**Background**

Builders of small assembly cells need a table-mounted four-axis SCARA robot. It picks, turns and inserts small parts in clean, dry halls at 5 to 40 °C, two shifts a day. Parts usually weigh 1 kg with the gripper, and 3 kg at most.

**Goals**

- Reach 400 mm, vertical stroke 170 mm, payload 3 kg.
- Swing at least ±120° at the shoulder and ±125° at the elbow. Tool turns at least 300° each way.
- Speeds: 720°/s at shoulder and elbow, 1,000 mm/s vertically, 2,500°/s at the tool.
- Repeatability ±0.01 mm, and ±0.01° at the tool.
- Standard cycle (25 mm up, 300 mm across, 25 mm down, and back) with 1 kg within 0.5 s.
- The tool must not drop when power fails. After an emergency stop, a person must be able to push arm and tool away by hand.

**Constraints**

- Mass at most 15 kg, so that one person can place it.
- The cell's roof is 600 mm above the table. Everything, lines included, stays below it.
- The table has four M8 threads on 135 x 120 mm and 6 mm dowel holes 15 mm inside them along the longer side.
- Grippers clamp on a 16 mm h7 shaft, at least 28 mm long, with a passage of at least 10 mm.
- The user needs two 6 mm air lines at 6 bar and two 8-pole M12 sockets at the head.
- An existing cabinet supplies 200 V servo outputs and 24 V at 2.5 A. One plug at the rear must part everything electrical without tools.
- ISO 10218-1 applies.
- 1,000 robots a year, at a works cost of at most €3,500 without the cabinet.
- The maker is a precision machine builder. It cannot cut gear or pulley teeth, and one fitter assembles each robot with hand tools and a small press.

# The design

**What the arm has to swing**

I split the reach into 225 and 175 mm. The shorter outer link keeps the payload's inertia at the elbow to 3 x 0.175² = 0.09 kg m².

The shoulder's worst case is the straight arm with 3 kg. I expect a head of about 5.1 kg with its centre near 0.30 m. That gives 3 x 0.40² + 5.1 x 0.30² = 0.94 kg m², and about 1.08 with the inner arm, the head's own inertia and the rotor. At 720°/s, which is 12.6 rad/s, this stores 85 J.

Both arm joints need 120 rpm, without play. A strain-wave reducer of 50:1 puts the motor at 6,000 rpm; 80:1 would ask for 9,600. At the shoulder, a 400 W motor gives 1.27 x 50 = 63 N m before losses, so the size 20 reducer sets the limits: 44 N m rated and 73 peak. With 1 kg the inertia falls to 0.76 kg m², and 73 N m gives 96 rad/s². Crossing 300 mm at full reach is 0.75 rad and takes 2 x √(0.75/96) = 0.18 s. Two crossings leave 0.14 s of the cycle for what the vertical moves can't overlap.

The elbow gets a 100 W motor and a size 17 reducer, 12 N m rated and 36 peak. Against about 0.19 kg m² that is 190 rad/s².

**Where the elbow motor rides**

The elbow motor could stay in the base and drive through a belt in the inner arm. It weighs 0.42 kg, so at 225 mm it adds only 0.02 kg m², or 2 percent. I let it ride in the outer arm. The inner arm then holds no belt and no wires, only ribs.

Each reducer brings its own crossed roller bearing, which carries the arm. Eight M6 screws on a 32 mm circle hold the inner arm on the shoulder's output. At 9 kN each and a friction of 0.15 they carry 8 x 9,000 x 0.15 x 0.016 = 173 N m, against 73. A dowel clocks each output. With the arm straight, a gauge pin through the inner arm, into the hole of the reducer case's dowel, sets each joint's zero.

**One shaft that lifts and turns**

A screw beside a separate spline shaft would need a bridge that travels above the head. I use one hollow 16 mm ball screw spline with two rotary nuts. Its end is the gripper's shaft, 32 mm long with an 11 mm bore. The stops allow 191 mm between urethane dampers, so 170 mm of stroke keeps about 10 mm at each end. The shaft's length follows: 32 for the tool, 10 for each collar, 191 of travel and 96 across nuts and dampers make 339 mm.

The lead is 16 mm, so 1,000 mm/s is 3,750 rpm at the screw nut. A belt of 30 to 44 teeth makes that 5,500 rpm at a 100 W motor. The drive gives 160 N, while 3 kg with quill and collars weigh 33 N.

This axis needs a brake. A motor with one built in is some 35 mm longer, and the cover would rise for it alone. A flat 0.5 N m spring-applied brake fits under the motor's plate, in height that the belts need anyway. It holds 0.5 x 44/30 x 2π/0.016 = 288 N as long as the quill doesn't turn, and elbow, lift and roll can share one motor type.

For the roll I considered a planetary head of 3:1 before the last belt. With 5 arcmin of play it leaves 5/3.4 = 1.5 arcmin at the tool, more than the whole ±0.01° band of 1.2, and it costs more than a belt. Two belt stages, 18 to 54 and 16 to 54 teeth, give 10.1:1. Full speed is then 4,220 rpm at the motor and the torque about 3 N m. The large pulleys are turned from bought toothed bar, since we can't cut teeth.

**Castings, cover and plates**

Milling the base from solid would start from a 193 x 138 x 168 mm block of about 12 kg. At 1,000 a year the cost aim favours gravity die casting in A356 for base, inner arm and outer arm. A sand core makes the base's room. Walls are about 7 mm in base and inner arm and from 4.5 mm up in the outer arm's tub. Outside walls are drafted by 1.2° where their shape gives no draft, and faces such as the foot's get 1.5 mm for milling.

The cover is PC-ABS, moulded with 2.5 mm walls. A mould of perhaps €40,000, spread over five years, is €8 a cover, so I accept it. Motor plates, belt guard, belt cover and brackets are laser-cut sheet. Round pieces are turned.

**Stopping an arm that runs away**

The controller keeps the shoulder within ±132°. At 135° a urethane sleeve under the arm meets a steel stud on the base. The sleeve takes a slow overrun. In a crash its 10 mm mild steel pin bends: the plastic moment is 10³/6 x 235 = 39 N m, which over a 14 mm lever is 2.8 kN. The pin is meant to yield before a casting does, and it unscrews. I estimate that it takes 40 J, less than the arm's 85. The stop therefore relies on the controller's ramp and on drives that short their motors' windings when power goes. A runaway can defeat both, so before release the stop must take the full 85 J, and what a driving motor adds, by itself and without breaking a casting. Over the pin's 13 mm, 85 J means 6.5 kN on average, so a stronger pin, a longer travel and the castings round them have to be worked out together. At the elbow, two hardened pins meet a capped stud about 3° beyond ±141°. They must take 0.19 x 12.6²/2 = 15 J, and their strength has yet to be worked out.

**Lines over the top**

Leads through the joints would need hollow reducers and motors, which the cost aim rules out. Instead everything for the head leaves the rear box in one arched conduit to the back of the head. It is 21.2 mm thick and 535 mm long. Its ends stand 193 and 342 mm above the table, so however it folds it can't rise above (535 + 193 + 342)/2 = 535 mm, plus 11 for its radius. I expect the folded elbow to bend it to R46, so I choose a polyurethane conduit made for moving bends of R40.

One heavy connector with two levers sits on the rear plate, beside two air inlets. A cell in the base keeps the encoders' turn counts. Sockets, air outlets, brake button and lamp share a panel on the head.

**One fitter, from the table up**

The shoulder motor, adapter and reducer are joined on the bench and lowered into the base. The inner arm follows. The head is built separately: elbow drive, spline nut, countershaft and lower belt, then the quill with its screw nut, then the two motor plates. Slots of 3 mm travel tension the belts. The harness is drawn in, the cover goes on, and six screws from below join the head to the inner arm.

For service, the countershaft's screws are reached through holes in the belt guard and pulley once the cover is off. The screw nut never leaves the quill; with the cover and the lower collar off and the lift belt slack, both come out under three screws.

**Check against the brief**

- Reach and stroke: met, at 400 mm and 170 mm. Payload: not shown yet. The lift carries 3 kg, but at full reach and speed they pull the lowered shaft sideways with 3 x 0.40 x 12.6² = 190 N, and the spline nut must be checked for that moment. An offset load is to be tested.
- Swing and tool turn: met for each joint, at ±132°, ±141° and ±360°. With shoulder and elbow both near their far ends on the same side, the head can strike the conduit on the rear box, and the quill the box itself or the main connector, so the controller must bar those poses. Only software limits the tool's turn.
- Speeds: met for lift and roll alone, at 5,500 and 4,220 of their motors' 6,000 rpm. Shoulder and elbow need all 6,000, so they are to be tested with cold grease at 5 °C. The screw nut must also follow the roll, so full lift and full roll together can ask for (3,750 + 417) x 44/30 = 6,110 rpm. The controller has to hold one back.
- Repeatability and cycle: to be tested. Without pauses the cycle asks 73 x √(0.36/0.5) = 62 N m root mean square of the shoulder's reducer, above its 44, so a larger one or a path shared with the elbow has to be worked out.
- Tool held without power: not met yet, and to be tested. The brake holds 288 N against 33, but it holds only the screw nut. The roll has no brake, and the weight turns the quill with 33 x 0.016/2π = 0.08 N m, which the drag of belts and roll motor must resist. Drag can't be counted on, so the roll needs a brake of its own before release. Its place has to be worked out: a motor with one built in would reach about 367 mm, above the cover's 351, and directly under the roll motor's plate runs the belt.
- Pushing free after a stop: not met yet in a full power cut. Shoulder and elbow have no brakes and a button frees the quill; the hand force against the shorted motors is to be tested. The button needs 24 V, so it can't release the brake in a full power cut. A hand caught under the tool would stay caught, so before the design is released, the button must free lift and roll without the cabinet's 24 V too. Whether a charged store in the head or a release worked by hand does this has to be worked out.
- Mass: met, about 13 kg against 15.
- Height: met, under 600 mm. The quill reaches 501 mm at its upper stop, and the conduit at most 546.
- Table, gripper shaft, user lines and single plug: met, with holes on 135 x 120 mm, 32 mm of 16 h7 shaft bored 11 mm, two air lines, two M12 sockets and one levered connector. Cabinet supply: met as modelled. Brake and lamp draw 6.3/24 = 0.26 A, whether the brake output or the button feeds them, and the sockets up to 1 A each. The 0.24 A left of the 2.5 is just short of a second such brake's 0.25, so the roll brake must draw less or the sockets be limited.
- Indoor duty: the life of conduit, leads, belts and reducers over two shifts is to be tested, as is the head's heat at 40 °C.
- ISO 10218-1: not met yet, and to be assessed and tested, with the crash stops first. An unbraked shoulder hit at full speed exceeds what its stop can take. The model doesn't yet have the changes needed before release: it still has the 40 J shoulder stop, no roll brake and a button that needs the cabinet's 24 V.
- Cost: not costed. Bought parts, castings and hours must be priced against the €3,500. Shared motors, belts, castings and the outside conduit serve it.
- Maker's limits: met by bought teeth and bench-built groups. Volume: the fitters' hours for 1,000 a year aren't known yet and need a timed build.

One more point is open: the lower collar lands on the spline nut's pulley, so a hard overrun loads that nut's bearing. Unless its rating proves enough, the damper must move to a fixed piece.

design.py (build123d, millimetres) builds the pieces and their assembly, and ends with product, the parts list, where each made piece names the folder of its shop programs. Its other words: bodies: what moves as one, the first standing still; joins: how the copies of a body hold; joints: a tree, each at 0 in the pose drawn; stops: copies that meet at the end of a range; couples: gears, screws, belts and cables; cables: drawn only; order: each copy with the way it comes from, and how far; show: about six seconds of the product at work; stands: false if it is held, hung or bolted down; mounted: what a wall, door or bench holds; in_place: wound, tied or threaded where it sits; yearly: how many are made in a year; spec: the ratings, loads, sizes and flows of such a product; drives: what moves each axis; tools: tool points with their payload; unit: two parts of one bought reducer or screw. Part 1 of 4:

FILE: design.py
"""Four-axis SCARA assembly robot: 400 mm reach, 170 mm stroke, 3 kg payload."""

import functools
import math
from bisect import bisect
from itertools import accumulate
from typing import NamedTuple

from build123d import *


def circle(diameter, count, start=0.0, centre=(0, 0)):
    """Places on a bolt circle."""
    angles = [math.radians(start + k * 360 / count) for k in range(count)]
    return [(centre[0] + diameter / 2 * math.cos(a), centre[1] + diameter / 2 * math.sin(a)) for a in angles]


def both_sides(*places):
    return [(x, side * y) for x, y in places for side in (1, -1)]


class Holes(NamedTuple):
    """Equal holes along the z of a plane, from the mouth to where the full diameter or the thread ends."""
    at: list
    d: float
    mouth: float
    end: float
    kind: str = "through"  # through, reamed, flat (bottomed), tapped (through), blind (tapped), sunk (for a countersunk head)
    plane: Plane = Plane.XY


class Seat(NamedTuple):
    """A round recess, milled or bored from its mouth to its floor."""
    d: float
    mouth: float
    floor: float
    at: tuple = (0, 0)
    lead: float = 0


class Servo(NamedTuple):
    square: float
    flange: float
    length: float
    encoder: float
    encoder_d: float
    pilot: float
    pilot_h: float
    bolt_circle: float
    screw: float
    shaft: float
    shaft_l: float
    end_screw: float
    seal: float


class Reducer(NamedTuple):
    flange: float
    flange_h: float
    pilot: float
    pilot_h: float
    body: float
    length: float
    cup: float
    bolt_circle: float
    screw: float
    output: float
    output_circle: float
    output_count: int
    output_screw: float
    hub: float
    seal: float
    dowel: float
    output_dowel_circle: float


class Plug(NamedTuple):
    nose: tuple
    body: tuple
    length: float


class Pulley(NamedTuple):
    """A timing pulley; its hub, if it has one, carries the set screws."""
    teeth: int
    face: float
    flange_d: float = 0
    hub_d: float = 0


# Standards and fits
PITCH = {3: 0.5, 4: 0.7, 5: 0.8, 6: 1.0, 8: 0.75, 12: 1.0, 16: 1.0, 25: 1.5}
CLEAR = {3: 3.4, 4: 4.5, 5: 5.5, 6: 6.6, 8: 9.0}
CAP_HEAD = {3: 5.5, 4: 7, 5: 8.5, 6: 10}  # ISO 4762
BUTTON_HEAD = {3: (5.7, 1.65), 4: (7.6, 2.2)}  # ISO 7380
SUNK_HEAD = {3: 6.72, 5: 11.2}  # ISO 10642
HEX_KEY = {3: 2.5, 4: 3, 5: 4, 6: 5}
WASHER = {4: (4.3, 9, 0.8)}  # ISO 7089
FIT = 0.04  # play of a pilot, off the shaft
PIN_PRESS, BEARING_PRESS = 0.04, 0.01  # interference of an m6 pin in an R7 bore, and of a bearing in an M7 seat
SPRING_WASHER = (4.1, 7.6, 0.9)  # DIN 127, M4
EARTH_NUT = (7, 3.2)  # ISO 4032, M4
RUN = 0.05  # gap between the rings of a bought bearing
LEAD = 0.5  # lead-in chamfer
EDGE_BREAK = 0.5  # on milled edges that a hand meets
STOCK = 1.5  # machining stock on castings
DRAFT, POCKET_DRAFT = 1.2, 2.5

INNER_LINK, OUTER_LINK = 225, 175
SHOULDER_POSE, ELBOW_POSE = 30, -50
SHOULDER_RANGE, ELBOW_RANGE, ROLL_RANGE = 132, 141, 360
STRAIN_WAVE_RATIO, QUILL_LEAD = 50, 16

# Bought drives; motors and strain wave reducers have the standard mounting sizes
SERVO_400 = Servo(60, 7, 102, 24, 54, 50, 3, 70, 5, 14, 30, 5, 54)  # 60 mm servo flange
SERVO_100 = Servo(40, 5, 68, 20, 36, 30, 2.5, 46, 4, 8, 25, 3, 33)  # 40 mm servo flange
KEYS = {14: (5, 2, 2.3), 8: (3, 1.2, 1.4)}  # DIN 6885, by shaft: width, height above the shaft, depth in the hub
SIZE_20 = Reducer(93, 10, 56, 3, 72, 38, 51, 82, 5, 45, 32, 8, 6, 24, 59, 4, 38)
SIZE_17 = Reducer(79, 8, 48, 2, 63, 37, 43.5, 71, 4, 38, 27, 6, 5, 16, 54, 3, 31)
OUTPUT_PROUD, OUTPUT_PILOT = 3, 2
DOWEL_ANGLE, DOWEL_SEAT = 101.25, 8  # one dowel clocks a reducer's case, and one its output
# The shoulder case's dowel is a diamond pin: its two lands set the angle, and its flats give 0.04 each way toward the axis, so that the pilot alone centres the case
DIAMOND_HEAD, DIAMOND_COLLAR = (1, 2.8), (6, 2)  # widths of a land and of the waist; the collar's diameter and height
DIAMOND_SHANK, DIAMOND_PRESS = 6, 0.02  # p6, in an H7 hole
DOWEL_ROOM = 0.5  # the case's dowel passes the adapter with the play of the screws, since the pilots centre it
CASE_DOWEL_L, OUTPUT_DOWEL = {SIZE_20: 24, SIZE_17: 20}, (4, 14)
ADAPTER = 12
CORD, CORD_DEPTH, CORD_WIDTH = 1.5, 1.15, 2  # O-rings, squeezed by 23 percent
SOCKET_PROUD, SOCKET_SIZE, PLUG_DEPTH, PLUG_GRIP = 5, (14, 12), 4, 0.05
POWER_PLUG, ENCODER_PLUG = Plug((10, 7), (13, 10), 9), Plug((12, 4.5), (14, 7), 9)  # one is too high for the other's socket, and the other too wide
SIGNAL_PLUG, PANEL_PLUG = Plug((7, 5), (10, 8), 7), Plug((5, 3), (7, 5), 6)
SHOULDER_H = 0.5  # a motor shaft's shoulder above the pilot
CUP_WALL, CUP_DEPTH, RACE_WALL, SEAL = 0.6, 24, 6, (3.5, 4)
HUB_PROUD = 0.3  # the end washer clamps the wave generator, not the shaft
END_WASHER = {5: (22, 4.5), 3: (14, 3)}
BRAKE_D, BRAKE_H, BRAKE_PILOT, BRAKE_EAR, BRAKE_SPAN, BRAKE_HUB = 39, 11, 3, 4, 48, 11.5

# Base; heights are above the table throughout
FOOT_REAR, FOOT_FRONT, FOOT_WIDTH, FOOT_H, FOOT_CORNER, FOOT_ROUND = -130, 60, 138, 9, 10, 1.5
COLUMN_D, COLUMN_TOP, COLUMN_BLEND = 110, 168, 4
BOX_REAR, BOX_TOP, BOX_CHIN, BOX_TOE, BOX_ROUND = -131, 158, 78, -22, 6
HEEL_REAR, HEEL_WIDTH, HEEL_ROUND = -112, 76, 8
BASE_WALL, BASE_ROOF, BASE_FLOOR, BASE_FRAME = 7, 8, 8, 10
DRIVE_LEDGE, LEDGE_H, LEDGE_OPENING, PLUG_NOTCH = 139, 10, 63, (18, 38)
HATCH_WIDTH, HATCH_LOW, HATCH_HIGH, HATCH_CORNER = 82, 84, 148, 9
GLAND_X, GLAND_THREAD, GLAND_BORE = -112, 25, 20.5  # M25 x 1.5
GLAND_SEAT = Seat(41, BOX_TOP + 2, BOX_TOP - 0.2, (GLAND_X, 0), 2 - EDGE_BREAK)
STUD_D, STUD_TOP = 14, 167.5
STUD_FLOOR, STUD_BOSS_D, STUD_BOSS_LOW = 141, 26, 134  # each stud stands in a bored boss
STUD_L = STUD_TOP - STUD_FLOOR
BUMPER_X, BUMPER_D, BUMPER_H, SHOULDER_OVERRUN = 71, 19, 13.5, 3
# The urethane takes a slow overrun. In a crash the mild steel pin in it bends, from 2.8 kN to 5.5, before a casting yields, and takes 40 J over 13 mm;
# it is then unscrewed and replaced. Of the 85 J of full speed with 3 kg, the controller's ramp and the drive's short-circuit braking leave it 32
BUMPER_PIN_D, BUMPER_ROOT, BUMPER_SUNK, BUMPER_FLANGE, BUMPER_CIRCLE, BUMPER_SCREW_L = 10, 1.2, 6, (31, 7), 23, 14
STUD_ANGLE = math.radians(SHOULDER_RANGE + SHOULDER_OVERRUN) + 2 * math.asin((STUD_D + BUMPER_D) / 4 / BUMPER_X)
STUDS = both_sides((BUMPER_X * math.cos(STUD_ANGLE), BUMPER_X * math.sin(STUD_ANGLE)))
REAR = Plane((BOX_REAR, 0, 0), x_dir=(0, -1, 0), z_dir=(-1, 0, 0))  # on the rear face: x to the robot's right, y up, z outward
FOOT_BOLTS = Holes(both_sides((-101, 60), (34, 60)), CLEAR[8], 0, FOOT_H + 0.5)  # M8 to the table
FOOT_DOWELS = Holes(both_sides((-86, 60), (19, 60)), 6, 0, FOOT_H + 0.5, "reamed")
DRIVE_SEAT = Seat(SIZE_20.flange, COLUMN_TOP, DRIVE_LEDGE, lead=LEAD)
DRIVE_TAPS = Holes(circle(SIZE_20.bolt_circle, 8, 22.5), SIZE_20.screw, DRIVE_LEDGE, DRIVE_LEDGE - LEDGE_H, "tapped")
DRIVE_DOWEL = Holes(circle(SIZE_20.bolt_circle, 1, DOWEL_ANGLE + 180), SIZE_20.dowel, DRIVE_LEDGE, DRIVE_LEDGE - LEDGE_H, "reamed")
DOWEL_COLLAR_ROOM = Holes(DRIVE_DOWEL.at, DIAMOND_COLLAR[0] + DOWEL_ROOM, DRIVE_LEDGE, DRIVE_LEDGE - DIAMOND_COLLAR[1] - DOWEL_ROOM, "flat")  # the adapter shuts the collar in
STUD_FACES = [Seat(STUD_D + 3, BOX_TOP + 2, BOX_TOP - 0.5, at) for at in STUDS]
STUD_SEATS = [Seat(STUD_D, face.floor, STUD_FLOOR, face.at, LEAD) for face in STUD_FACES]
STUD_TAPS = Holes(STUDS, 5, STUD_FLOOR, STUD_BOSS_LOW, "tapped")
GLAND_TAP = Holes([GLAND_SEAT.at], GLAND_THREAD, GLAND_SEAT.floor, HATCH_HIGH - 1, "tapped")
HATCH_TAPS = Holes([(u, v) for u in (-44, 44) for v in (85, 149)], 4, 0, -6.1, "blind", REAR)

# Rear plate, in the plane REAR
PLATE_T, PLATE_WIDTH, PLATE_LOW, PLATE_HIGH = 4, 98, 77, 157
CONNECTOR_AT, CONNECTOR_CUTOUT, CONNECTOR_PITCH = (-7, 117), (35, 48), (32, 70)  # panel face of a heavy-duty housing, size 6 B
CONNECTOR_WIDTH, CONNECTOR_FLANGE, CONNECTOR_FLANGE_H, HOUSING_H = 43, 80, 4, 22
HOOD_LENGTH, HOOD_H, HOOD_GLAND, HOOD_GLAND_L = 66, 49, 29, 41
PIN_D, PIN_SPAN, PIVOT_H, LATCH_H, LEVER_REACH, LEVER_T = 6, 32, 12, 31, 55, 1.5
CONNECTOR_HOLES = both_sides(*[(side * CONNECTOR_PITCH[0] / 2, CONNECTOR_PITCH[1] / 2) for side in (1, -1)])
CONNECTOR_TAPS = Holes([(CONNECTOR_AT[0] + u, CONNECTOR_AT[1] + v) for u, v in CONNECTOR_HOLES], 4, PLATE_T, 0, "tapped")
AIR_THREAD, AIR_TUBE, AIR_STEM, AIR_OUTLET = 12, 6, 19, 9
LOCK_NUT = {8: (10, 2), 12: (14, 2.5), 16: (18, 2.5), 25: (32, 5)}  # flats and height
PANEL_PLAY = 0.3
AIR_INLETS = [(32, 97), (32, 115)]
EARTH_TAP = Holes([(20, 139)], 4, PLATE_T, 0, "tapped")
BRACKET_TAPS = Holes([(-31, 99), (-31, 121)], 3, PLATE_T, 0, "tapped")

# Battery board and its bracket
BOARD_T = 1.6
TRAY_T, TRAY_SIDE, TRAY_FOOT, TRAY_REACH, TRAY_HEIGHT, STANDOFF_D, STANDOFF_L = 1.5, 39, 14, 90, 42, 4.2, 6
TRAY_MIDDLE = sum(v for _, v in BRACKET_TAPS.at) / 2
BATTERY_BOARD, BATTERY_BOARD_AT = (66, 44), 54
BATTERY_BOARD_HOLES = [(-29, 17), (29, 17), (-29, 1), (29, 1)]
CELL_HOLDER, CELL, CELL_BAY, CELL_AT = (57, 17, 12), (14.3, 50.3), 14.6, (0, -13)  # IEC R6
HOLDER_PEG, HOLDER_PEGS = 2.6, [(CELL_AT[0] + side * 23.2, CELL_AT[1] - side * 6) for side in (1, -1)]
BATTERY_SOCKETS = [(-19.5 + 13 * k, 16) for k in range(4)]

# Inner arm
ARM_LOW, ARM_TOP, BOSS_LOW, BOSS_TOP = 173, 199, 169, 206
ELBOW_D, WAIST_RADIUS, RAMP_START, RAMP_END, RAMP_ROUND, ARM_ROUND = 92, 660, 53.5, 74, 3, 1.2
ARM_WALL, ARM_RIB, ARM_ROOF, ARM_BOSS = 7, 6, 7, 24
SHOULDER_OUTPUT = DRIVE_LEDGE + ADAPTER + SIZE_20.length
ELBOW_OUTPUT = 186
SHOULDER_WEB, ELBOW_WEB = SHOULDER_OUTPUT + 7, ELBOW_OUTPUT - 6  # under the screw heads
SHOULDER_ROOM, ELBOW_ROOM = 94, 76
ELBOW_STUD_X, ELBOW_STUD_D, ELBOW_STUD_H = 142, 21, 8.5
SPIGOT_D, SPIGOT_L, STUD_CAP_T = 14, 13, 1  # the stud is a steel pin under a urethane cap
CROSS_RIBS = [106, ELBOW_STUD_X]
ELBOW = (INNER_LINK, 0)
CAP_PLAY, CAP_RIM = 0.2, 3  # an O-ring holds each cap, and a suction cup draws it out
STUD_THREAD = 11.5
SHOULDER_CAP, SHOULDER_CAP_T = Seat(100, BOSS_TOP, BOSS_TOP - 7, lead=LEAD), 2.5
ELBOW_CAP, ELBOW_CAP_T = Seat(80, ARM_LOW, ARM_LOW + 5, ELBOW, LEAD), 1.5
SHOULDER_PILOT = Seat(SIZE_20.output, SHOULDER_OUTPUT - OUTPUT_PILOT, SHOULDER_OUTPUT, lead=0.3)
ELBOW_PILOT = Seat(SIZE_17.output, ELBOW_OUTPUT + OUTPUT_PILOT, ELBOW_OUTPUT, ELBOW, 0.3)
SHOULDER_HEADS = Seat(46, SHOULDER_WEB + 1, SHOULDER_WEB)
ELBOW_HEADS = Seat(39, ELBOW_WEB - 1, ELBOW_WEB, ELBOW)
SHOULDER_BOLTS = Holes(circle(SIZE_20.output_circle, SIZE_20.output_count), CLEAR[6], SHOULDER_WEB, SHOULDER_OUTPUT)
ELBOW_BOLTS = Holes(circle(SIZE_17.output_circle, SIZE_17.output_count, 0, ELBOW), CLEAR[5], ELBOW_WEB, ELBOW_OUTPUT)
SHOULDER_DOWEL = Holes(circle(SIZE_20.output_dowel_circle, 1, 180 / SIZE_20.output_count), OUTPUT_DOWEL[0], SHOULDER_WEB, SHOULDER_OUTPUT, "reamed")
ELBOW_DOWEL = Holes(circle(SIZE_17.output_dowel_circle, 1, -180 / SIZE_17.output_count, ELBOW), OUTPUT_DOWEL[0], ELBOW_WEB, ELBOW_OUTPUT, "reamed")
# With the arm straight, a gauge pin passes through each of these into the hole of the reducer's dowel and sets that joint's zero; they also vent the caps
SHOULDER_ZERO = DRIVE_DOWEL._replace(mouth=SHOULDER_PILOT.mouth, end=SHOULDER_HEADS.mouth)
ELBOW_ZERO = Holes(circle(SIZE_17.bolt_circle, 1, 90 - DOWEL_ANGLE, ELBOW), SIZE_17.dowel, ELBOW_CAP.floor, ELBOW_PILOT.mouth + 1, "reamed")
BUMPER_SEAT, BUMPER_BOSS = Seat(BUMPER_FLANGE[0], ARM_LOW, ARM_LOW + BUMPER_SUNK + BUMPER_FLANGE[1], (BUMPER_X, 0)), 42
BUMPER_TAPS = Holes(circle(BUMPER_CIRCLE, 2, 0, BUMPER_SEAT.at), 4, BUMPER_SEAT.floor, BUMPER_SEAT.floor + 8.1, "blind")
SPIGOT_HOLE = Seat(SPIGOT_D, ARM_TOP, ARM_TOP - SPIGOT_L, (ELBOW_STUD_X, 0), LEAD)
STUD_HEAD = Holes([SPIGOT_HOLE.at], 10, ARM_LOW, ARM_LOW + 7, "flat")
STUD_BOLT = Holes([SPIGOT_HOLE.at], CLEAR[5], STUD_HEAD.end, SPIGOT_HOLE.floor)

# Skin of the head. x runs from the elbow to the quill; a plan is (rear, nose, half width), a line is (x, height)
WIDEST, NOSE_FULLNESS, REAR_FULLNESS, DOME_FULLNESS = 60, (2.35, 2), (3, 4), 5
DOME_PLAN, LEDGE_PLAN, SEAM_PLAN = (-46, 217, 55), (-52, 226, 58.5), (-54, 228, 61)
CREASE_PLAN, BELLY_PLAN = (-51, 211, 54), (-41, 202, 42)
CROWN_LINE = [(-46, 315), (-25, 329), (-5, 342), (18, 349), (42, 351), (85, 346), (118, 337), (145, 325), (175, 309), (200, 291), (214, 274), (223, 259)]
LEDGE_LINE, LEDGE_BLEND = [(-54, 311), (74, 298), (228, 254)], 0.45  # the ledge's edge is rounded over that share of its width
STEP_LINE = [(-54, 3.5), (20, 3), (100, 3.5), (165, 5), (195, 7), (217, 11)]  # the ledge widens toward the nose, and runs out in it
SEAM_LINE, SEAM_GAP = [(-54, 272), (74, 264), (228, 239)], 0.6
CREASE_LINE = [(-54, 229), (74, 225), (228, 214)]
BELLY_LINE = [(-54, 223), (228, 212)]
QUILL = (OUTER_LINK, 0)

# Outer arm
NECK_D, NECK_LOW, KEEL, KEEL_STRAIGHT, KEEL_NOSE = 90, 200, 211.5, 84, 66
KEEL_WALL, TUB_WALL, RIM_WALL, TONGUE, TONGUE_GAP = 5, 4.5, 6.3, 3, 0.7
DECK_LOW, DECK_TOP, PAD_TOP, PAD_D = 225.5, 230, 231, 8.5
SPINE_X, SPINE_WIDTH, SPINE_LOW, SPINE_T, SPINE_KNEE, SPINE_SLOPE = -52.5, 48, 233, 3, 308, 35
SPINE_ROOF, SPINE_GLAND, SPINE_CORNER, SPINE_PAD = 60, 37, 8, 9
ROOF = Plane((SPINE_X - SPINE_T, 0, SPINE_KNEE), x_dir=(1, 0, 0)).rotated((0, -SPINE_SLOPE, 0))
BACK = Plane((SPINE_X, 0, 0), x_dir=(0, -1, 0), z_dir=(-1, 0, 0))
SPINE_TAPS = Holes([(u, v) for u in (-16, 16) for v in (241, 261)], 4, 0, -SPINE_PAD, "tapped", BACK)
ELBOW_FLANGE = ELBOW_OUTPUT + SIZE_17.length - SIZE_17.flange_h
NECK_RECESS = Seat(SIZE_17.flange + 1, DECK_TOP, ELBOW_FLANGE, lead=LEAD)
NECK_BORE = Seat(SIZE_17.body, ELBOW_FLANGE, NECK_LOW, lead=LEAD)
NECK_TAPS = Holes(circle(SIZE_17.bolt_circle, 8, 22.5), SIZE_17.screw, ELBOW_FLANGE, NECK_LOW, "tapped")
NECK_DOWEL_PRESS = 0.02  # this dowel hangs over the joint's gap, so its hole is reamed under size and grips it
NECK_DOWEL = Holes(circle(SIZE_17.bolt_circle, 1, 90 - DOWEL_ANGLE), SIZE_17.dowel - NECK_DOWEL_PRESS, ELBOW_FLANGE, NECK_LOW, "reamed")
STRIKERS, STRIKER_PIN, STRIKER_PROUD, STRIKER_BOSS = both_sides((77, 36)), (10, 26), 11, 20
STRIKER_SEATS = [Seat(STRIKER_PIN[0] - PIN_PRESS, KEEL, KEEL + STRIKER_PIN[1] - STRIKER_PROUD, at, LEAD) for at in STRIKERS]
BELT_COVER_T, BELT_COVER_START, BELT_COVER_INSET, BELT_ROOM_START = 1.5, 48, 1, 39
BELT_COVER_TAPS = Holes([(60, 0), (90, 4), (139, -11), (139, 22)], 3, KEEL, KEEL + 6, "blind")
COVER_POSTS = {(9, 49): 278.5, (148, 41): 261.5}  # place and height of the four cover screws' columns
COVER_POST_D, COVER_POST_TIP, COVER_GRIP = 13, 8.5, 40
COVER_SEATS = [Seat(COVER_POST_TIP + 1, top + STOCK, top, place) for at, top in COVER_POSTS.items() for place in both_sides(at)]
COVER_HEADS = [Holes(both_sides(at), 6.2, KEEL, top - COVER_GRIP, "flat") for at, top in COVER_POSTS.items()]
COVER_BOLTS = [Holes(both_sides(at), CLEAR[3], top, top - COVER_GRIP) for at, top in COVER_POSTS.items()]

# Cover and user panel
COVER_WALL, COVER_DRAFT = 2.5, 1
WELL_D, WELL_LOW, WELL_ROUND = 44, 283, 3.5
NOTCH_GAP, BOSS_D, BOSS_CORE, INSERT_D, INSERT_L, PLINTH_TOP = 0.6, 7.2, 42, 4, 6, 4
PANEL_SIZE, PANEL_CORNER, PANEL_T, PANEL_SLOPE = (66, 50), 4, 1.5, 18
PANEL = Plane((116, 0, 341), x_dir=(1, 0, 0)).rotated((0, PANEL_SLOPE, 0))
PANEL_SOCKETS, PANEL_AIR, PANEL_BUTTON = both_sides((-15.5, 13.5)), [(1, -10.5), (17, -10.5)], (14, 10.5)
SOCKET_THREAD, BUTTON_THREAD, SOCKET_DEPTH, BUTTON_DEPTH = 12, 16, 9, 11
PANEL_LAMP, LAMP_D, LAMP_H, LAMP_DEPTH = (-1, 6), 8, 7, 10
PANEL_EARTH, EARTH_STUD = (-21.5, 0), (4, 8)  # a flush clinch stud; the panel's underside stays bare, and bonds the sockets and air fittings
PANEL_SCREWS = Holes(both_sides((-26.5, 18.5), (26.5, 18.5)), INSERT_D, 0, -PLINTH_TOP, plane=PANEL)

# Quill: ball screw spline 16 x 16, its nuts
QUILL_D, QUILL_BORE, QUILL_LOW, QUILL_LENGTH = 16, 11, 118, 339
TOOL_SEAT, TOOL_FLAT = 32, (1, 9, 12)  # 16 h7; the flat's depth, start and length
COLLAR_D, COLLAR_H, COLLAR_SLIT, COLLAR_SCREW_X, COLLAR_HEAD, COLLAR_TURN = 30, 10, 1.5, 11.5, 4, -95
RING_WIRE, RING_GAP, RING_DEPTH = 1.6, 3, 3.5  # each collar bears on a snap ring, DIN 7993 A16, and shuts it in
RING_ROOM = Seat(QUILL_D + RING_WIRE + 0.1, COLLAR_H, COLLAR_H - RING_DEPTH)
RING_HEIGHT = RING_ROOM.floor + RING_WIRE / 2
NUT_BODY, NUT_FLANGE, NUT_FLANGE_H, NUT_CIRCLE, NUT_SEAT, NUT_PILOT = 42, 54, 4, 48, 32.5, 5  # the light series of rotary nuts
SPLINE_NUT_L, SCREW_NUT_L = 40, 38  # the spline nut is of a short pattern, which keeps the screw nut low in the cover's opening
SPLINE_NUT_CIRCLE, SCREW_NUT_CIRCLE = 25, 25.5
SPLINE_RING, SCREW_RING = 14, 15
WEB, WEB_BORE, NUT_GAP = 2.5, 17, 0.5
SPLINE_NUT_LOW = 211
SCREW_NUT_LOW = SPLINE_NUT_LOW + SPLINE_NUT_L + NUT_GAP + WEB
CARRIER_D, CARRIER_TOP, CARRIER_ROOF, CARRIER_CIRCLE = 69, 264, 6, 61.5
CARRIER_H = CARRIER_TOP - PAD_TOP
CARRIER_WINDOW = (13, 24)  # open at the foot: its distance from the axis, and its height
CARRIER_BOLTS = Holes([*circle(CARRIER_CIRCLE, 1), *both_sides(*circle(CARRIER_CIRCLE, 1, 100))], CLEAR[4], CARRIER_H, 0)
CARRIER_TAPS = Holes(circle(NUT_CIRCLE, 6, 30), 3, CARRIER_H, CARRIER_H - CARRIER_ROOF, "tapped")
BELT_COVER_LOW = KEEL - BELT_COVER_T
# A fixed black guard covers the screw nut, shuts the cover's opening and takes the upper collar; it stands 5 above the front lip
NUT_GUARD_D, NUT_GUARD_TIP, NUT_GUARD_BASE, NUT_GUARD_WAIST, NUT_GUARD_ROOF = 41, 37, 9, 19, 2
NUT_GUARD_LOW, NUT_GUARD_TOP = CARRIER_TOP + NUT_FLANGE_H, SCREW_NUT_LOW + SCREW_NUT_L + NUT_GAP + NUT_GUARD_ROOF
NUT_GUARD_BOLTS = Holes(CARRIER_TAPS.at, CLEAR[3], NUT_GUARD_BASE, 0)
DAMPER_BORE, DAMPER_D, DAMPER_T = 24, 30, 5  # urethane, where the collars land
DAMPERS = (SPLINE_NUT_LOW - WEB - DAMPER_T, NUT_GUARD_TOP)
COLLAR_SEATS = (QUILL_LOW + TOOL_SEAT, QUILL_LOW + QUILL_LENGTH - COLLAR_H)
LIFT_STOPS = (DAMPERS[1] + DAMPER_T - COLLAR_SEATS[1], DAMPERS[0] - COLLAR_SEATS[0] - COLLAR_H)
NUT_PAD = Seat(CARRIER_D + 1, PAD_TOP + 5, PAD_TOP, QUILL)
NUT_BORE = Seat(NUT_BODY, PAD_TOP, DECK_LOW, QUILL, LEAD)

# Belt drives, 3GT: one stage for the lift, two for the roll
BELT_PITCH, BELT_BACK, PITCH_LINE = 3, 1.3, 0.38
TOOTH_DEPTH, TOOTH_TIP, TOOTH_FLANK, TOOTH_OFFSET, TOOTH_ROOT = 1.14, 0.85, 1.52, 0.61, 0.25  # the 3GT form: height, and the arcs of tip, flank and root
LIFT_TEETH, ROLL_TEETH, ROLL_MOTOR_TEETH = (30, 44), (16, 54), (18, 54)
LIFT_BELT, ROLL_BELT, ROLL_MOTOR_BELT = (339, 9), (246, 9), (219, 6)  # length and width
MOTOR_OFFSET, COUNTER_OFFSET = 21.5, 22
PULLEY_BORE, PULLEY_FLANGE, PULLEY_HUB, PULLEY_NOSE, SET_SCREW = 8, 1, 7, (11, 1), 4
LIFT_WHEEL, ROLL_WHEEL = Pulley(LIFT_TEETH[0], 10, 32), Pulley(ROLL_TEETH[0], 10, 19, 16)
ROLL_MOTOR_WHEEL, COUNTER_WHEEL = Pulley(ROLL_MOTOR_TEETH[0], 7, 21, 16), Pulley(ROLL_MOTOR_TEETH[1], 8, 0, 18)
NUT_PULLEY_FACE, BELL_BORE, BELL_HUB, BELL_SEAT = 11, 34, 38, 3
POST_FLATS, POST_STUD, POST_THREAD, MOTOR_POST_L, GUARD_POST_L = 7, 6, 9, 30, 40  # hexagon standoffs, M4
MOTOR_PLATE_LOW = PAD_TOP + MOTOR_POST_L
LIFT_PLATE_T, ROLL_PLATE_T, LIFT_EAR, ROLL_EAR, PLATE_GAP, SLOT_TRAVEL, PULL_HOLE = 6, 3, 9, 6.5, 1.6, 3, 5
ROLL_SCREW_L = SERVO_100.flange + ROLL_PLATE_T  # the roll motor's screws end in their plate, over the belt
ROLL_PULLEY_LOW = KEEL + 1
LIFT_PULLEY_TOP = MOTOR_PLATE_LOW + BRAKE_PILOT - BRAKE_HUB
LIFT_BELT_MIDDLE = LIFT_PULLEY_TOP - PULLEY_FLANGE - LIFT_WHEEL.face / 2
BELL_LOW = LIFT_BELT_MIDDLE - NUT_PULLEY_FACE / 2
COUNTER_BEARING = (19, 6, 11.5)  # 698: outside, width, inner ring
COUNTER_BEARINGS = (232.5, 245.5)
COUNTER_BODY, COUNTER_FLANGE, COUNTER_FOOT, COUNTER_CIRCLE, COUNTER_LAND, COUNTER_FLAT = 25, 48, 4, 37, 16.5, 0.5
COUNTER_TOP = COUNTER_BEARINGS[1] + COUNTER_BEARING[1]
COUNTER_PULLEY_LOW = COUNTER_TOP + PULLEY_NOSE[1]
COUNTER_L = COUNTER_PULLEY_LOW + COUNTER_WHEEL.face + PULLEY_HUB - ROLL_PULLEY_LOW


def pitch_radius(teeth):
    return teeth * BELT_PITCH / math.tau


def tip_radius(teeth):
    return pitch_radius(teeth) - PITCH_LINE


def driver_place(teeth, belt, driven, y):
    """Where a belt puts its small pulley: behind the driven one, y beside the middle of the arm."""
    span = (belt[0] - sum(teeth) * BELT_PITCH / 2) / 2
    step = pitch_radius(teeth[1]) - pitch_radius(teeth[0])
    distance = (span + math.sqrt(span ** 2 - 2 * step ** 2)) / 2
    return driven[0] - math.sqrt(distance ** 2 - (y - driven[1]) ** 2), y


def bearing_to(here, there):
    return math.degrees(math.atan2(there[1] - here[1], there[0] - here[0]))


LIFT_MOTOR = driver_place(LIFT_TEETH, LIFT_BELT, QUILL, MOTOR_OFFSET)
COUNTERSHAFT = driver_place(ROLL_TEETH, ROLL_BELT, QUILL, -COUNTER_OFFSET)
ROLL_MOTOR = driver_place(ROLL_MOTOR_TEETH, ROLL_MOTOR_BELT, COUNTERSHAFT, -MOTOR_OFFSET)
CARRIER_TURN, COUNTER_TURN = bearing_to(LIFT_MOTOR, QUILL), bearing_to(COUNTERSHAFT, QUILL)  # window and slots lie along the belts
NUT_TAPS = Holes(circle(NUT_CIRCLE, 6, CARRIER_TURN + 30, QUILL), 3, PAD_TOP, DECK_LOW, "tapped")
CARRIER_FEET = [circle(CARRIER_CIRCLE, 1, CARRIER_TURN + bearing_to((0, 0), at), QUILL)[0] for at in CARRIER_BOLTS.at]
COUNTER_FEET = circle(COUNTER_CIRCLE, 3, COUNTER_TURN, COUNTERSHAFT)
COUNTER_PAD = Seat(COUNTER_FLANGE + SLOT_TRAVEL + 1, PAD_TOP + STOCK, PAD_TOP, COUNTERSHAFT)
ROLL_HOLE = Seat(ROLL_WHEEL.flange_d + SLOT_TRAVEL + 2, PAD_TOP, DECK_LOW - STOCK, COUNTERSHAFT)
LIFT_POSTS, ROLL_POSTS, REST_POST = [(30, 38), (93, 42.5), (100, 12)], [(30, -38), (77, -46.5)], (47, 0)  # both motor plates lie on the last
MOTOR_POSTS = [*LIFT_POSTS, ROLL_POSTS[0], REST_POST]
SHORT_POST, SHORT_POST_L = ROLL_POSTS[1], 25  # 3.5 clear of the belt; it stands on a step in the wall, so that its thread ends well inside the belly
SHORT_POST_LOW = MOTOR_PLATE_LOW - SHORT_POST_L
PULL_HOLES = both_sides((34, 27))  # for the force gauge that sets a belt's tension
HEAD_EARTHS = [((120, 39), 170), ((143, -22), 245)]  # place and heading of the lugs from the base and to the user panel
# A key reaches the countershaft's three screws through the belt guard and the pulley, and a rod its pull hole; the guard is the rod's fulcrum
COUNTER_PULL, ACCESS_D, ACCESS_COUNT = 180, 7, 6

# Belt guard, which also carries the brake board and the cable ties
GUARD_T, GUARD_REAR, GUARD_FRONT, GUARD_WIDTH, GUARD_CORNER, GUARD_WAY = 2, 87, 139, 90, 3, 11
GUARD_LOW, GUARD_POSTS = PAD_TOP + GUARD_POST_L, [(133.5, 8), (133.5, 36)]
TIES, TIE_LOOP, TIE_BAND, TIE_SLOT = [(96, 28), (103, -27), (130, -37)], (6.5, 4), (3.6, 1), (2, 6)
GUARD_ACCESS = [*COUNTER_FEET, *circle(COUNTER_CIRCLE, 1, COUNTER_TURN + COUNTER_PULL, COUNTERSHAFT)]
BRAKE_BOARD, BRAKE_BOARD_AT, BRAKE_BOARD_HOLES = (38, 26), (116, 21), [(-15, 0), (15, 0)]
BRAKE_SOCKETS = {"coil": (0, 9), "lamp": (10, 9), "cabinet": (-5, -9), "button": (6, -9)}
BRAKE_SERIES = {"coil": "XH", "lamp": "ZH", "cabinet": "XH", "button": "PH"}  # JST; the cabinet's has three poles and the others two, so each plug fits one socket only
BOARD_POSTS = [(BRAKE_BOARD_AT[0] + y, BRAKE_BOARD_AT[1] - x) for x, y in BRAKE_BOARD_HOLES]
DECK_POSTS, DECK_THREAD = [*MOTOR_POSTS, *GUARD_POSTS, *[at for at, _ in HEAD_EARTHS]], 8.5
DECK_TAPS = Holes([*DECK_POSTS, *COUNTER_FEET, *CARRIER_FEET], 4, PAD_TOP, PAD_TOP - DECK_THREAD, "blind")
DECK_PADS = [Seat(PAD_D + 1, PAD_TOP + STOCK, PAD_TOP, at) for at in DECK_POSTS]
STEP_TAP = Holes([SHORT_POST], 4, SHORT_POST_LOW, SHORT_POST_LOW - DECK_THREAD, "blind")
STEP_PAD = Seat(PAD_D + 1, SHORT_POST_LOW + STOCK, SHORT_POST_LOW, SHORT_POST)

# Conduit and its fittings, M25 x 1.5
CONDUIT_D = 21.2
GLAND_NUT_D, GLAND_THREAD_L = 42, 9
BASE_GLAND, HEAD_GLAND = (4, 35, 10), (3, 16, 4.5)  # heights of the hexagon, of the whole and of the neck under the cap nut
GLAND_FLATS, GLAND_NECK_D, GLAND_ROUND = 35, 30, 4
SLEEVE_BORE, SLEEVE_D, SLEEVE_RIB, SLEEVE_RIB_PITCH, SLEEVE_SPIGOT = CONDUIT_D + 0.2, 24, (30, 2.6), 5.6, 5
BASE_SLEEVE_L, HEAD_SLEEVE_L = 65, 77
# The conduit is 535 long from fitting to fitting. The folded elbow bends it to R46, which is 7 diameters of the air tubes in it and 14 of the leads;
SLEEVE_BEND, SLEEVE_RADIUS, SLEEVE_TURN = 27, 80, -158
CONDUIT_RISE, CONDUIT_CROWN = (-86, 14, 385), (88, 103, 419)  # on the base, and on the inner arm

# Features that the pieces share; each works on the part that is being built

UP = (Align.CENTER, Align.CENTER, Align.MIN)
CUT = Mode.SUBTRACT
DRILL_POINT = 0.18  # of the diameter, at 140 degrees


def rod(d, z0, z1, at=((0, 0),), mode=Mode.ADD):
    with Locations(*[(x, y, min(z0, z1)) for x, y in at]):
        Cylinder(d / 2, abs(z1 - z0), align=UP, mode=mode)


def block(x0, x1, y0, y1, z0, z1, mode=Mode.ADD):
    with Locations(((x0 + x1) / 2, (y0 + y1) / 2, (z0 + z1) / 2)):
        Box(abs(x1 - x0), abs(y1 - y0), abs(z1 - z0), mode=mode)


def spun(profile):
    """The solid of a half section, given as (radius, z)."""
    return Solid.revolve(Face(Wire.make_polygon([(r, 0, z) for r, z in profile])), 360, Axis.Z)


def turn(profile, at=((0, 0),), mode=Mode.ADD):
    solid = spun(profile)
    add([Pos(x, y) * solid for x, y in at], mode=mode)


def boss(d, root, tip, at, draft=POCKET_DRAFT, mode=Mode.ADD):
    """A drafted round boss, d across at its tip."""
    turn([(0, root), (d / 2 + abs(tip - root) * math.tan(math.radians(draft)), root), (d / 2, tip), (0, tip)], at, mode)


def hexagon(flats, z0, z1, mode=Mode.ADD):
    with BuildSketch(Plane.XY.offset(z0)) as outline:
        RegularPolygon(flats / 2, 6, major_radius=False)
    extrude(outline.sketch, z1 - z0, mode=mode)


def drilled_depth(holes):
    """How far the tap drill's full diameter goes: three pitches past a blind thread."""
    return abs(holes.end - holes.mouth) + (3 * PITCH[holes.d] if holes.kind == "blind" else 0)


def drill(*groups):
    for holes in groups:
        r, length = holes.d / 2, abs(holes.end - holes.mouth)
        profile = [(0, 0), (r, 0), (r, length), (0, length)]
        if holes.kind == "blind":
            core, deep = r - PITCH[holes.d] / 2, drilled_depth(holes)
            profile[3:] = [(core, length), (core, deep), (0, deep + 2 * core * DRILL_POINT)]
        if holes.kind == "sunk":
            head = SUNK_HEAD[int(holes.d)] / 2
            profile[1:2] = [(head, 0), (r, head - r)]
        way = math.copysign(1, holes.end - holes.mouth)
        solid = spun([(r, holes.mouth + way * z) for r, z in profile])
        add([holes.plane.location * Pos(x, y) * solid for x, y in holes.at], mode=CUT)


def recess(*seats):
    for seat in seats:
        r, way = seat.d / 2, math.copysign(1, seat.floor - seat.mouth)
        mouth = [(r + seat.lead, seat.mouth), (r, seat.mouth + way * seat.lead)] if seat.lead else [(r, seat.mouth)]
        turn([(0, seat.mouth), *mouth, (r, seat.floor), (0, seat.floor)], [seat.at], CUT)


def face_groove(bore, face, floor):
    """For an O-ring of that bore."""
    r = (bore + CORD - CORD_WIDTH) / 2
    turn([(r, face), (r + CORD_WIDTH, face), (r + CORD_WIDTH, floor), (r, floor)], mode=CUT)


def tube_section(bore, outside, length, edge=0.3):
    """The half section of a ring with its outer edges broken."""
    a, b = bore / 2, outside / 2
    return [(a, 0), (b - edge, 0), (b, edge), (b, length - edge), (b - edge, length), (a, length)]


def wrapped(*circles):
    """The outline that a band takes round circles (x, y, radius), listed anticlockwise."""
    spans = []
    for (x0, y0, r0), (x1, y1, r1) in zip(circles, circles[1:] + circles[:1]):
        a = math.atan2(y1 - y0, x1 - x0) - math.acos((r0 - r1) / math.hypot(x1 - x0, y1 - y0))
        spans.append((Vector(x0 + r0 * math.cos(a), y0 + r0 * math.sin(a)), Vector(x1 + r1 * math.cos(a), y1 + r1 * math.sin(a))))
    edges = []
    for (start, end), (after, _) in zip(spans, spans[1:] + spans[:1]):
        edges += [Edge.make_line(start, end), Edge.make_tangent_arc(end, end - start, after)]
    return Face(Wire(edges))


def rounded_polygon(corners):
    """A half section through (radius, z, fillet radius)."""
    face = Face(Wire.make_polygon([(r, z) for r, z, _ in corners]))
    for r, z, size in corners:
        if size:
            face = face.fillet_2d(size, [face.vertices().sort_by_distance((r, z, 0))[0]])
    return Plane.XZ * face


def cast_recess(d, mouth, floor, at, radius=3):
    """A drafted round pocket, d across at its floor."""
    wide = d / 2 + abs(mouth - floor) * math.tan(math.radians(POCKET_DRAFT))
    section = rounded_polygon([(0, mouth, 0), (wide, mouth, 0), (d / 2, floor, radius), (0, floor, 0)])
    add(Pos(*at) * Solid.revolve(section, 360, Axis.Z), mode=CUT)


def slope(degrees):
    return math.tan(math.radians(degrees))


def bent_section(start, corner, end, thickness):
    """A sheet's section in XZ, from the points of its outer face; the inner radius is the thickness."""
    start, corner, end = Vector(start), Vector(corner), Vector(end)
    u, v = (start - corner).normalized(), (end - corner).normalized()
    inner = corner + (u + v) * (thickness / u.cross(v).length)
    backs = [tip + (b - a * a.dot(b)).normalized() * thickness for tip, a, b in ((start, u, v), (end, v, u))]
    return rounded_polygon([(p.X, p.Y, r) for p, r in ((start, 0), (corner, 2 * thickness), (end, 0), (backs[1], 0), (inner, thickness), (backs[0], 0))])


def punch(d, places):
    """Round holes in the sketch that is being drawn."""
    with Locations(*places):
        Circle(d / 2, mode=CUT)

# Base: parted along its middle plane, with one sand core


def slope_line(x, lift=0.0):
    """Height of the rear box's sloping underside, or of a line that far above it."""
    rise = (BOX_CHIN - FOOT_H) / (BOX_REAR - BOX_TOE)
    return FOOT_H + rise * (x - BOX_TOE) + lift * math.hypot(1, rise)


def heel_plan(inset):
    rear, corner = HEEL_REAR + HEEL_ROUND, max(HEEL_ROUND - inset, 4)
    side = HEEL_WIDTH / 2 - inset - corner
    x = rear - HEEL_ROUND + inset + corner
    return wrapped((0, 0, COLUMN_D / 2 - inset), (x, side, corner), (x - 1, 0, corner), (x, -side, corner))


@functools.cache
def base_blank():
    """The base as cast, before its core is taken out."""
    half, lean = COLUMN_D / 2, slope(DRAFT)
    with BuildPart() as foot:
        grow = FOOT_WIDTH / 2 * lean
        with BuildSketch(Plane.XY.offset(-5)) as plan:
            Polygon((FOOT_FRONT, -FOOT_WIDTH / 2), (FOOT_FRONT + grow, 0), (FOOT_FRONT, FOOT_WIDTH / 2),
                    (FOOT_REAR, FOOT_WIDTH / 2), (FOOT_REAR - grow, 0), (FOOT_REAR, -FOOT_WIDTH / 2), align=None)
            fillet([v for v in plan.vertices() if abs(v.Y) > 1], FOOT_CORNER)
        extrude(amount=FOOT_H + 10)
        with BuildSketch(Plane.YZ):
            Polygon((-FOOT_WIDTH / 2 - 1, -STOCK), (0, -STOCK - grow), (FOOT_WIDTH / 2 + 1, -STOCK),
                    (FOOT_WIDTH / 2 + 1, FOOT_H), (0, FOOT_H + grow), (-FOOT_WIDTH / 2 - 1, FOOT_H), align=None)
        extrude(amount=200, both=True, mode=Mode.INTERSECT)
    with BuildPart() as box:
        rear, toe = BOX_REAR - STOCK, BOX_TOE + 6
        with BuildSketch(Plane.XZ):
            Polygon((0, slope_line(toe)), (0, BOX_TOP), (rear, BOX_TOP), (rear, slope_line(rear)), (toe, slope_line(toe)), align=None)
            offset(amount=half * lean, kind=Kind.INTERSECTION)
        extrude(amount=half, both=True, taper=DRAFT)
        side = [e for e in box.edges() if abs(e.center().Y) > half - 0.01]
        fillet([e for e in side if e.center().Z > BOX_TOP - 1 or e.center().X < BOX_REAR], BOX_ROUND)
        split(bisect_by=Plane.YZ, keep=Keep.BOTTOM)
    with BuildPart() as blank:
        add(foot.part)
        add(box.part)
        rod(COLUMN_D, FOOT_H / 2, COLUMN_TOP + 5)
        extrude(Pos(0, 0, FOOT_H / 2) * heel_plan(0), BOX_CHIN, dir=(0, 0, 1))
        with BuildSketch(Plane.YZ):
            top = COLUMN_TOP + STOCK
            Polygon((-half - 1, top), (0, top + half * lean), (half + 1, top), (half + 1, top + 10), (-half - 1, top + 10), align=None)
        extrude(amount=half + 1, both=True, mode=CUT)
        tread = [face for face in blank.faces().filter_by(GeomType.PLANE) if abs(face.center().Z - FOOT_H) < 2 and face.normal_at().Z > 0.9]
        fillet([e for face in tread for e in face.edges() if abs(e.center().Y) > 0.1 and abs(e.center().Y) < half + 1 and HEEL_REAR - 2 < e.center().X < half + 1], 2)
        fillet([e for e in blank.edges() if BOX_TOP - BOX_ROUND < e.center().Z < BOX_TOP + 2 and abs(math.hypot(e.center().X, e.center().Y) - half) < 0.1 and e.center().X < -1], COLUMN_BLEND)
        split(bisect_by=Plane.XZ)
        rim = [e for e in blank.edges() if abs(e.center().Z - FOOT_H) < 2 and e.center().Y < -1]
        fillet([e for e in rim if e.center().Y < -half - 3 or not FOOT_REAR < e.center().X < FOOT_FRONT], FOOT_ROUND)
        mirror(about=Plane.XZ)
    return blank.part


@functools.cache
def base_core():
    """The room inside the base, with a print through the top and one through the hatch."""
    half, roof, frame = COLUMN_D / 2 - BASE_WALL, BOX_TOP - BASE_ROOF, BOX_REAR + BASE_FRAME
    with BuildPart() as box:
        toe = BOX_TOE - 2
        with BuildSketch(Plane.XZ):
            Polygon((-5, slope_line(toe, BASE_WALL)), (-5, roof), (frame, roof), (frame, slope_line(frame, BASE_WALL)), (toe, slope_line(toe, BASE_WALL)), align=None)
        extrude(amount=half - 0.5, both=True)
        fillet(box.edges(), 3)
    with BuildPart() as heel:
        extrude(Pos(0, 0, BASE_FLOOR) * heel_plan(BASE_WALL), roof - BASE_FLOOR - 5, dir=(0, 0, 1))
        fillet(heel.edges().group_by(Axis.Z)[0], 3)
    with BuildPart() as core:
        add([box.part, heel.part])
        section = rounded_polygon([(0, DRIVE_LEDGE - LEDGE_H, 0), (half + 4, DRIVE_LEDGE - LEDGE_H, 4), (half + 4, COLUMN_TOP, 0), (0, COLUMN_TOP, 0)])
        revolve(section, mode=CUT)
        with BuildPart(mode=CUT) as stud_bosses:
            with BuildSketch(Plane.XY.offset(STUD_BOSS_LOW)):
                with Locations(*[(x, y + math.copysign(10, y)) for x, y in STUDS]):
                    SlotCenterToCenter(20, STUD_BOSS_D, rotation=90)
            extrude(amount=BOX_TOP - STUD_BOSS_LOW)
            fillet(stud_bosses.edges().group_by(Axis.Z)[0], 3)
        with BuildSketch(Plane.XY.offset(DRIVE_LEDGE - LEDGE_H - 1)):
            RectangleRounded(LEDGE_OPENING, LEDGE_OPENING, 8)
            with Locations((-PLUG_NOTCH[1] / 2, 0)):
                RectangleRounded(PLUG_NOTCH[1], PLUG_NOTCH[0], 4)
        extrude(amount=LEDGE_H + 5)
        rod(DRIVE_SEAT.d - 2 * STOCK, DRIVE_LEDGE + STOCK, COLUMN_TOP + 25)
        with BuildSketch(REAR.offset(-BASE_FRAME - 5)):
            with Locations((0, (HATCH_LOW + HATCH_HIGH) / 2)):
                RectangleRounded(HATCH_WIDTH, HATCH_HIGH - HATCH_LOW, HATCH_CORNER)
        extrude(amount=BASE_FRAME + 30)
    return core.part


def make_base():
    with BuildPart() as base:
        add(base_blank())
        add(base_core(), mode=CUT)
        block(-200, 100, -100, 100, 0, COLUMN_TOP, Mode.INTERSECT)
        block(BOX_REAR, -200, -100, 100, BOX_CHIN - 10, COLUMN_TOP, CUT)
        rear = base.faces().filter_by(Plane.YZ).sort_by(Axis.X)[0]
        chamfer(rear.edges().filter_by_position(Axis.Z, BOX_TOP - BOX_ROUND, COLUMN_TOP), EDGE_BREAK)
        recess(DRIVE_SEAT, GLAND_SEAT, *STUD_FACES, *STUD_SEATS)
        drill(FOOT_BOLTS, FOOT_DOWELS, DRIVE_TAPS, DRIVE_DOWEL, DOWEL_COLLAR_ROOM, STUD_TAPS, GLAND_TAP, HATCH_TAPS)
    return base.part


# Inner arm: parted at its underside, ribbed from below


def arm_plan(inset=0.0):
    """Two round ends, joined by a hollow arc on each side."""
    r1, r2, hollow = COLUMN_D / 2 - inset, ELBOW_D / 2 - inset, WAIST_RADIUS + inset
    a, b = r1 + hollow, r2 + hollow
    x = (a ** 2 - b ** 2 + INNER_LINK ** 2) / (2 * INNER_LINK)
    y = math.sqrt(a ** 2 - x ** 2)
    p, q = (x * r1 / a, y * r1 / a), (INNER_LINK + (x - INNER_LINK) * r2 / b, y * r2 / b)
    far_p, far_q = (p[0], -p[1]), (q[0], -q[1])
    arcs = [(p, (-r1, 0), far_p), (far_p, (x, hollow - y), far_q), (far_q, (INNER_LINK + r2, 0), q), (q, (x, y - hollow), p)]
    return Face(Wire([Edge.make_three_point_arc(*arc) for arc in arcs]))

def cast_pockets(plan, mouth, floor, corner=3, radius=2):
    """Drafted pockets with rounded corners and floors, one for each face of a plan that is alike on both sides."""
    for face in plan.faces().filter_by_position(Axis.Y, 0, math.inf):
        face = face.fillet_2d(corner, face.vertices())
        face = Pos(0, 0, mouth) * (face if face.normal_at().Z > 0 else -face)
        pocket = Solid.extrude_taper(face, (0, 0, floor - mouth), POCKET_DRAFT)
        pocket = pocket.fillet(radius, pocket.faces().sort_by(Axis.Z)[-1].edges())
        add([pocket, pocket.mirror(Plane.XZ)], mode=CUT)


@functools.cache
def inner_arm_casting():
    with BuildPart() as height:
        with BuildSketch(Plane.XZ) as ramp:
            with BuildLine():
                Polyline((RAMP_START, BOSS_TOP), (0, BOSS_TOP), (0, BOSS_LOW), (300, BOSS_LOW), (300, ARM_TOP), (RAMP_END, ARM_TOP))
                TangentArc((RAMP_END, ARM_TOP), (RAMP_START, BOSS_TOP), tangent=(-1, 0))
            make_face()
            fillet(ramp.vertices().sort_by_distance((RAMP_START, BOSS_TOP))[0], RAMP_ROUND)
        revolve()
    with BuildPart() as arm:
        extrude(Pos(0, 0, ARM_LOW) * arm_plan(), BOSS_TOP - ARM_LOW + 1, taper=DRAFT)
        add(height.part, mode=Mode.INTERSECT)
        flanks = [face for face in arm.faces() if face.bounding_box().size.Z > ARM_TOP - ARM_LOW - 1]
        fillet([e for face in flanks for e in face.edges() if e.bounding_box().min.Z > ARM_TOP - 1], ARM_ROUND)
        boss(COLUMN_D - 0.3, ARM_LOW, BOSS_LOW, [(0, 0)], DRAFT)
        with BuildSketch(mode=Mode.PRIVATE) as bays:
            add(arm_plan(ARM_WALL))
            Circle(COLUMN_D / 2, mode=CUT)
            with Locations(ELBOW):
                Circle(ELBOW_D / 2, mode=CUT)
            Rectangle(4 * INNER_LINK, ARM_RIB, mode=CUT)
            with Locations(*[(x, 0) for x in CROSS_RIBS]):
                Rectangle(ARM_RIB, COLUMN_D, mode=CUT)
            SlotCenterToCenter(2 * BUMPER_X, BUMPER_BOSS, mode=CUT)
            punch(ARM_BOSS, STUD_BOLT.at)
        cast_pockets(bays.sketch, ARM_LOW, ARM_TOP - ARM_ROOF)
        cast_recess(SHOULDER_ROOM, BOSS_LOW, SHOULDER_PILOT.mouth, (0, 0))
        cast_recess(SHOULDER_ROOM, BOSS_TOP, SHOULDER_HEADS.mouth, (0, 0))
        cast_recess(BUMPER_SEAT.d - 2 * STOCK - 1, ARM_LOW, BUMPER_SEAT.floor - STOCK, BUMPER_SEAT.at)
        cast_recess(ELBOW_ROOM, ARM_TOP, ELBOW_PILOT.mouth, ELBOW)
        cast_recess(ELBOW_ROOM, ARM_LOW, ELBOW_HEADS.mouth, ELBOW, 1.5)
    return arm.part


def make_inner_arm():
    with BuildPart() as arm:
        add(inner_arm_casting())
        recess(SHOULDER_CAP, ELBOW_CAP, SHOULDER_PILOT, ELBOW_PILOT, SHOULDER_HEADS, ELBOW_HEADS, SPIGOT_HOLE, BUMPER_SEAT)
        drill(SHOULDER_BOLTS, ELBOW_BOLTS, SHOULDER_DOWEL, ELBOW_DOWEL, SHOULDER_ZERO, ELBOW_ZERO, STUD_HEAD, STUD_BOLT, BUMPER_TAPS)
    return arm.part


# The head's skin: rings that follow its character lines, lofted band by band


def fair(line):
    """The height of a smooth line at any x."""
    curve = Edge.make_spline([(x, 0, z) for x, z in line], parameters=[float(x) for x, _ in line]).geom_adaptor()
    return lambda x: curve.Value(x).Z()


crown, ledge, ledge_step, seam, crease = map(fair, (CROWN_LINE, LEDGE_LINE, STEP_LINE, SEAM_LINE, CREASE_LINE))


def belly(x):
    (x0, z0), (x1, z1) = BELLY_LINE
    return z0 + (z1 - z0) * (x - x0) / (x1 - x0)


def fullness(u):
    """The share of the full width at u: -1 is the rear, 0 the widest place, 1 the nose."""
    along, across = NOSE_FULLNESS if u > 0 else REAR_FULLNESS
    return max(1 - abs(u) ** along, 0) ** (1 / across)


@functools.cache
def stations(count=20):
    """Evenly spread places (u, share of the width) round the teardrop."""
    fine = [(u := -math.cos(k * math.pi / 2000), fullness(u)) for k in range(2001)]
    run = [0, *accumulate(math.hypot(2 * (b[0] - a[0]), b[1] - a[1]) for a, b in zip(fine, fine[1:]))]
    side = [fine[bisect(run, run[-1] * k / count)] for k in range(1, count)]
    return [(-1, 0), *[(u, -v) for u, v in side], (1, 0), *side[::-1]]


def ring(plan, height, inset=0.0, rise=0.0):
    rear, nose, half = plan[0] + inset, plan[1] - inset, plan[2] - inset
    return [Vector(x := WIDEST + u * (nose - WIDEST if u > 0 else WIDEST - rear), v * half, height(x) + rise) for u, v in stations()]


def carried_on(first, second, z, share=1.0):
    """The level ring at z in which the band between two rings ends, with that share of its lean."""
    return [Vector(q.X + (t := share * (z - q.Z) / (q.Z - p.Z)) * (q.X - p.X), q.Y + t * (q.Y - p.Y), z) for p, q in zip(first, second)]


def hoop(points):
    """A ring as two splines, which meet at the rear and at the nose."""
    whole = Edge.make_spline(points, periodic=True, parameters=[float(k) for k in range(len(points) + 1)])
    curve, half = whole.geom_adaptor(), len(points) // 2
    return Wire([Edge.make_spline((points + points[:1])[k:k + half + 1], [Vector(curve.DN(end, 1)) for end in (k, k + half)],
                                  parameters=[float(n) for n in range(half + 1)], scale=False) for k in (0, half)])


def banded(*bands):
    """The solid inside bands of rings; the first and the last ring are flat."""
    wires = [[hoop(points) for points in band] for band in bands]
    sides = [face for band in wires for face in Shell.make_loft(band, ruled=len(band) == 2).faces()]
    return Solid(Shell([Face(wires[0][0]), *sides, Face(wires[-1][-1])])).fix()


def blended(first, edge, second, share):
    """Three rings that round the edge between two bands, over that share of the second."""
    after = [q + (r - q) * share for q, r in zip(edge, second)]
    before = [q + (p - q).normalized() * (r - q).length for p, q, r in zip(first, edge, after)]
    return [before, [(p + q * 2 + r) / 4 for p, q, r in zip(before, edge, after)], after]


def hood(wall=0.0):
    """The cover's outside, or the room a wall's thickness inside it; both run on below the seam."""
    rim, shoulder = ring(SEAM_PLAN, seam, wall), ring(LEDGE_PLAN, ledge, wall, -wall / 2)
    rear, nose, half = DOME_PLAN[0] + wall, DOME_PLAN[1] - wall, DOME_PLAN[2] - wall

    def eaves(x):
        return ledge(x) + ledge_step(x) - wall / 2

    def ridge(x):
        return crown(x) - wall * math.hypot(1, crown(x + 0.5) - crown(x - 0.5))

    def height(x, y):
        width = half * fullness((x - WIDEST) / (nose - WIDEST if x > WIDEST else WIDEST - rear))
        return ridge(x) - (ridge(x) - eaves(x)) * (abs(y) / width) ** DOME_FULLNESS

    foot, pole = ring(DOME_PLAN, eaves, wall), PANEL.origin.X
    edge = blended(rim, shoulder, foot, LEDGE_BLEND)
    dome = [[Vector(x := pole + (p.X - pole) * s, p.Y * s, height(x, p.Y * s)) for p in foot] for s in (0.96, 0.9, 0.82, 0.71, 0.57, 0.41, 0.24)]
    fall = ridge(pole + 0.5) - ridge(pole - 0.5)
    top = [Vector(pole + (p.X - pole) * 0.08, p.Y * 0.08, ridge(pole) + (p.X - pole) * 0.08 * fall) for p in foot]
    return banded([carried_on(shoulder, rim, DECK_TOP - wall), edge[0]], edge, [edge[-1], foot], [foot, *dome, top])


@functools.cache
def below_seam(rise=0.0):
    """All that lies under the seam, which is also the parting of cover and outer arm."""
    with BuildPart() as part:
        with BuildSketch(Plane.XZ):
            with BuildLine():
                line = ThreePointArc([(x, seam(x) + rise) for x in (-110, 90, 290)])
                Polyline(line @ 0, (-110, 160), ((line @ 1).X, 160), line @ 1)
            make_face()
        extrude(amount=110, both=True)
    return part.part


# Outer arm: a tub above the deck, the J4 belt's room below it


def keel_plan(inset=0.0):
    wide = NECK_D / 2 - inset
    return wrapped((0, 0, wide), (KEEL_STRAIGHT, 0, wide), (OUTER_LINK, 0, KEEL_NOSE / 2 - inset), (KEEL_STRAIGHT, 0, wide))


@functools.cache
def outer_arm_blank():
    """The outside of the outer arm, running on above the seam."""
    rim, turn_under = ring(SEAM_PLAN, seam), ring(CREASE_PLAN, crease)
    with BuildPart() as blank:
        add(banded([ring(BELLY_PLAN, belly), turn_under], [turn_under, rim, carried_on(turn_under, rim, 285, 0.5)]))
        extrude(Pos(0, 0, KEEL) * keel_plan(), DECK_TOP - KEEL - 1, taper=-DRAFT)
        boss(NECK_D - 0.8, KEEL, NECK_LOW - STOCK, [(0, 0)], DRAFT)
        with BuildSketch(Plane.XY.offset(SPINE_LOW)):
            with Locations((SPINE_X - 1 + 5, 0)):
                RectangleRounded(10, SPINE_WIDTH - 2, 2)
        extrude(amount=50, taper=-DRAFT)
    return blank.part


@functools.cache
def outer_arm_tongue():
    """A low wall that locates the cover, and the tips of the four columns that carry it."""
    gap = COVER_WALL + TONGUE_GAP
    rim, shoulder = ring(SEAM_PLAN, seam, gap), ring(LEDGE_PLAN, ledge, gap)
    with BuildPart() as tongue:
        add(banded([carried_on(shoulder, rim, DECK_TOP), carried_on(rim, shoulder, 285)]))
        add(below_seam(TONGUE), mode=Mode.INTERSECT)
        for at, top in COVER_POSTS.items():
            boss(COVER_POST_TIP, top - 15, top + STOCK, both_sides(at), DRAFT)
        add(below_seam(-1), mode=CUT)
    return tongue.part
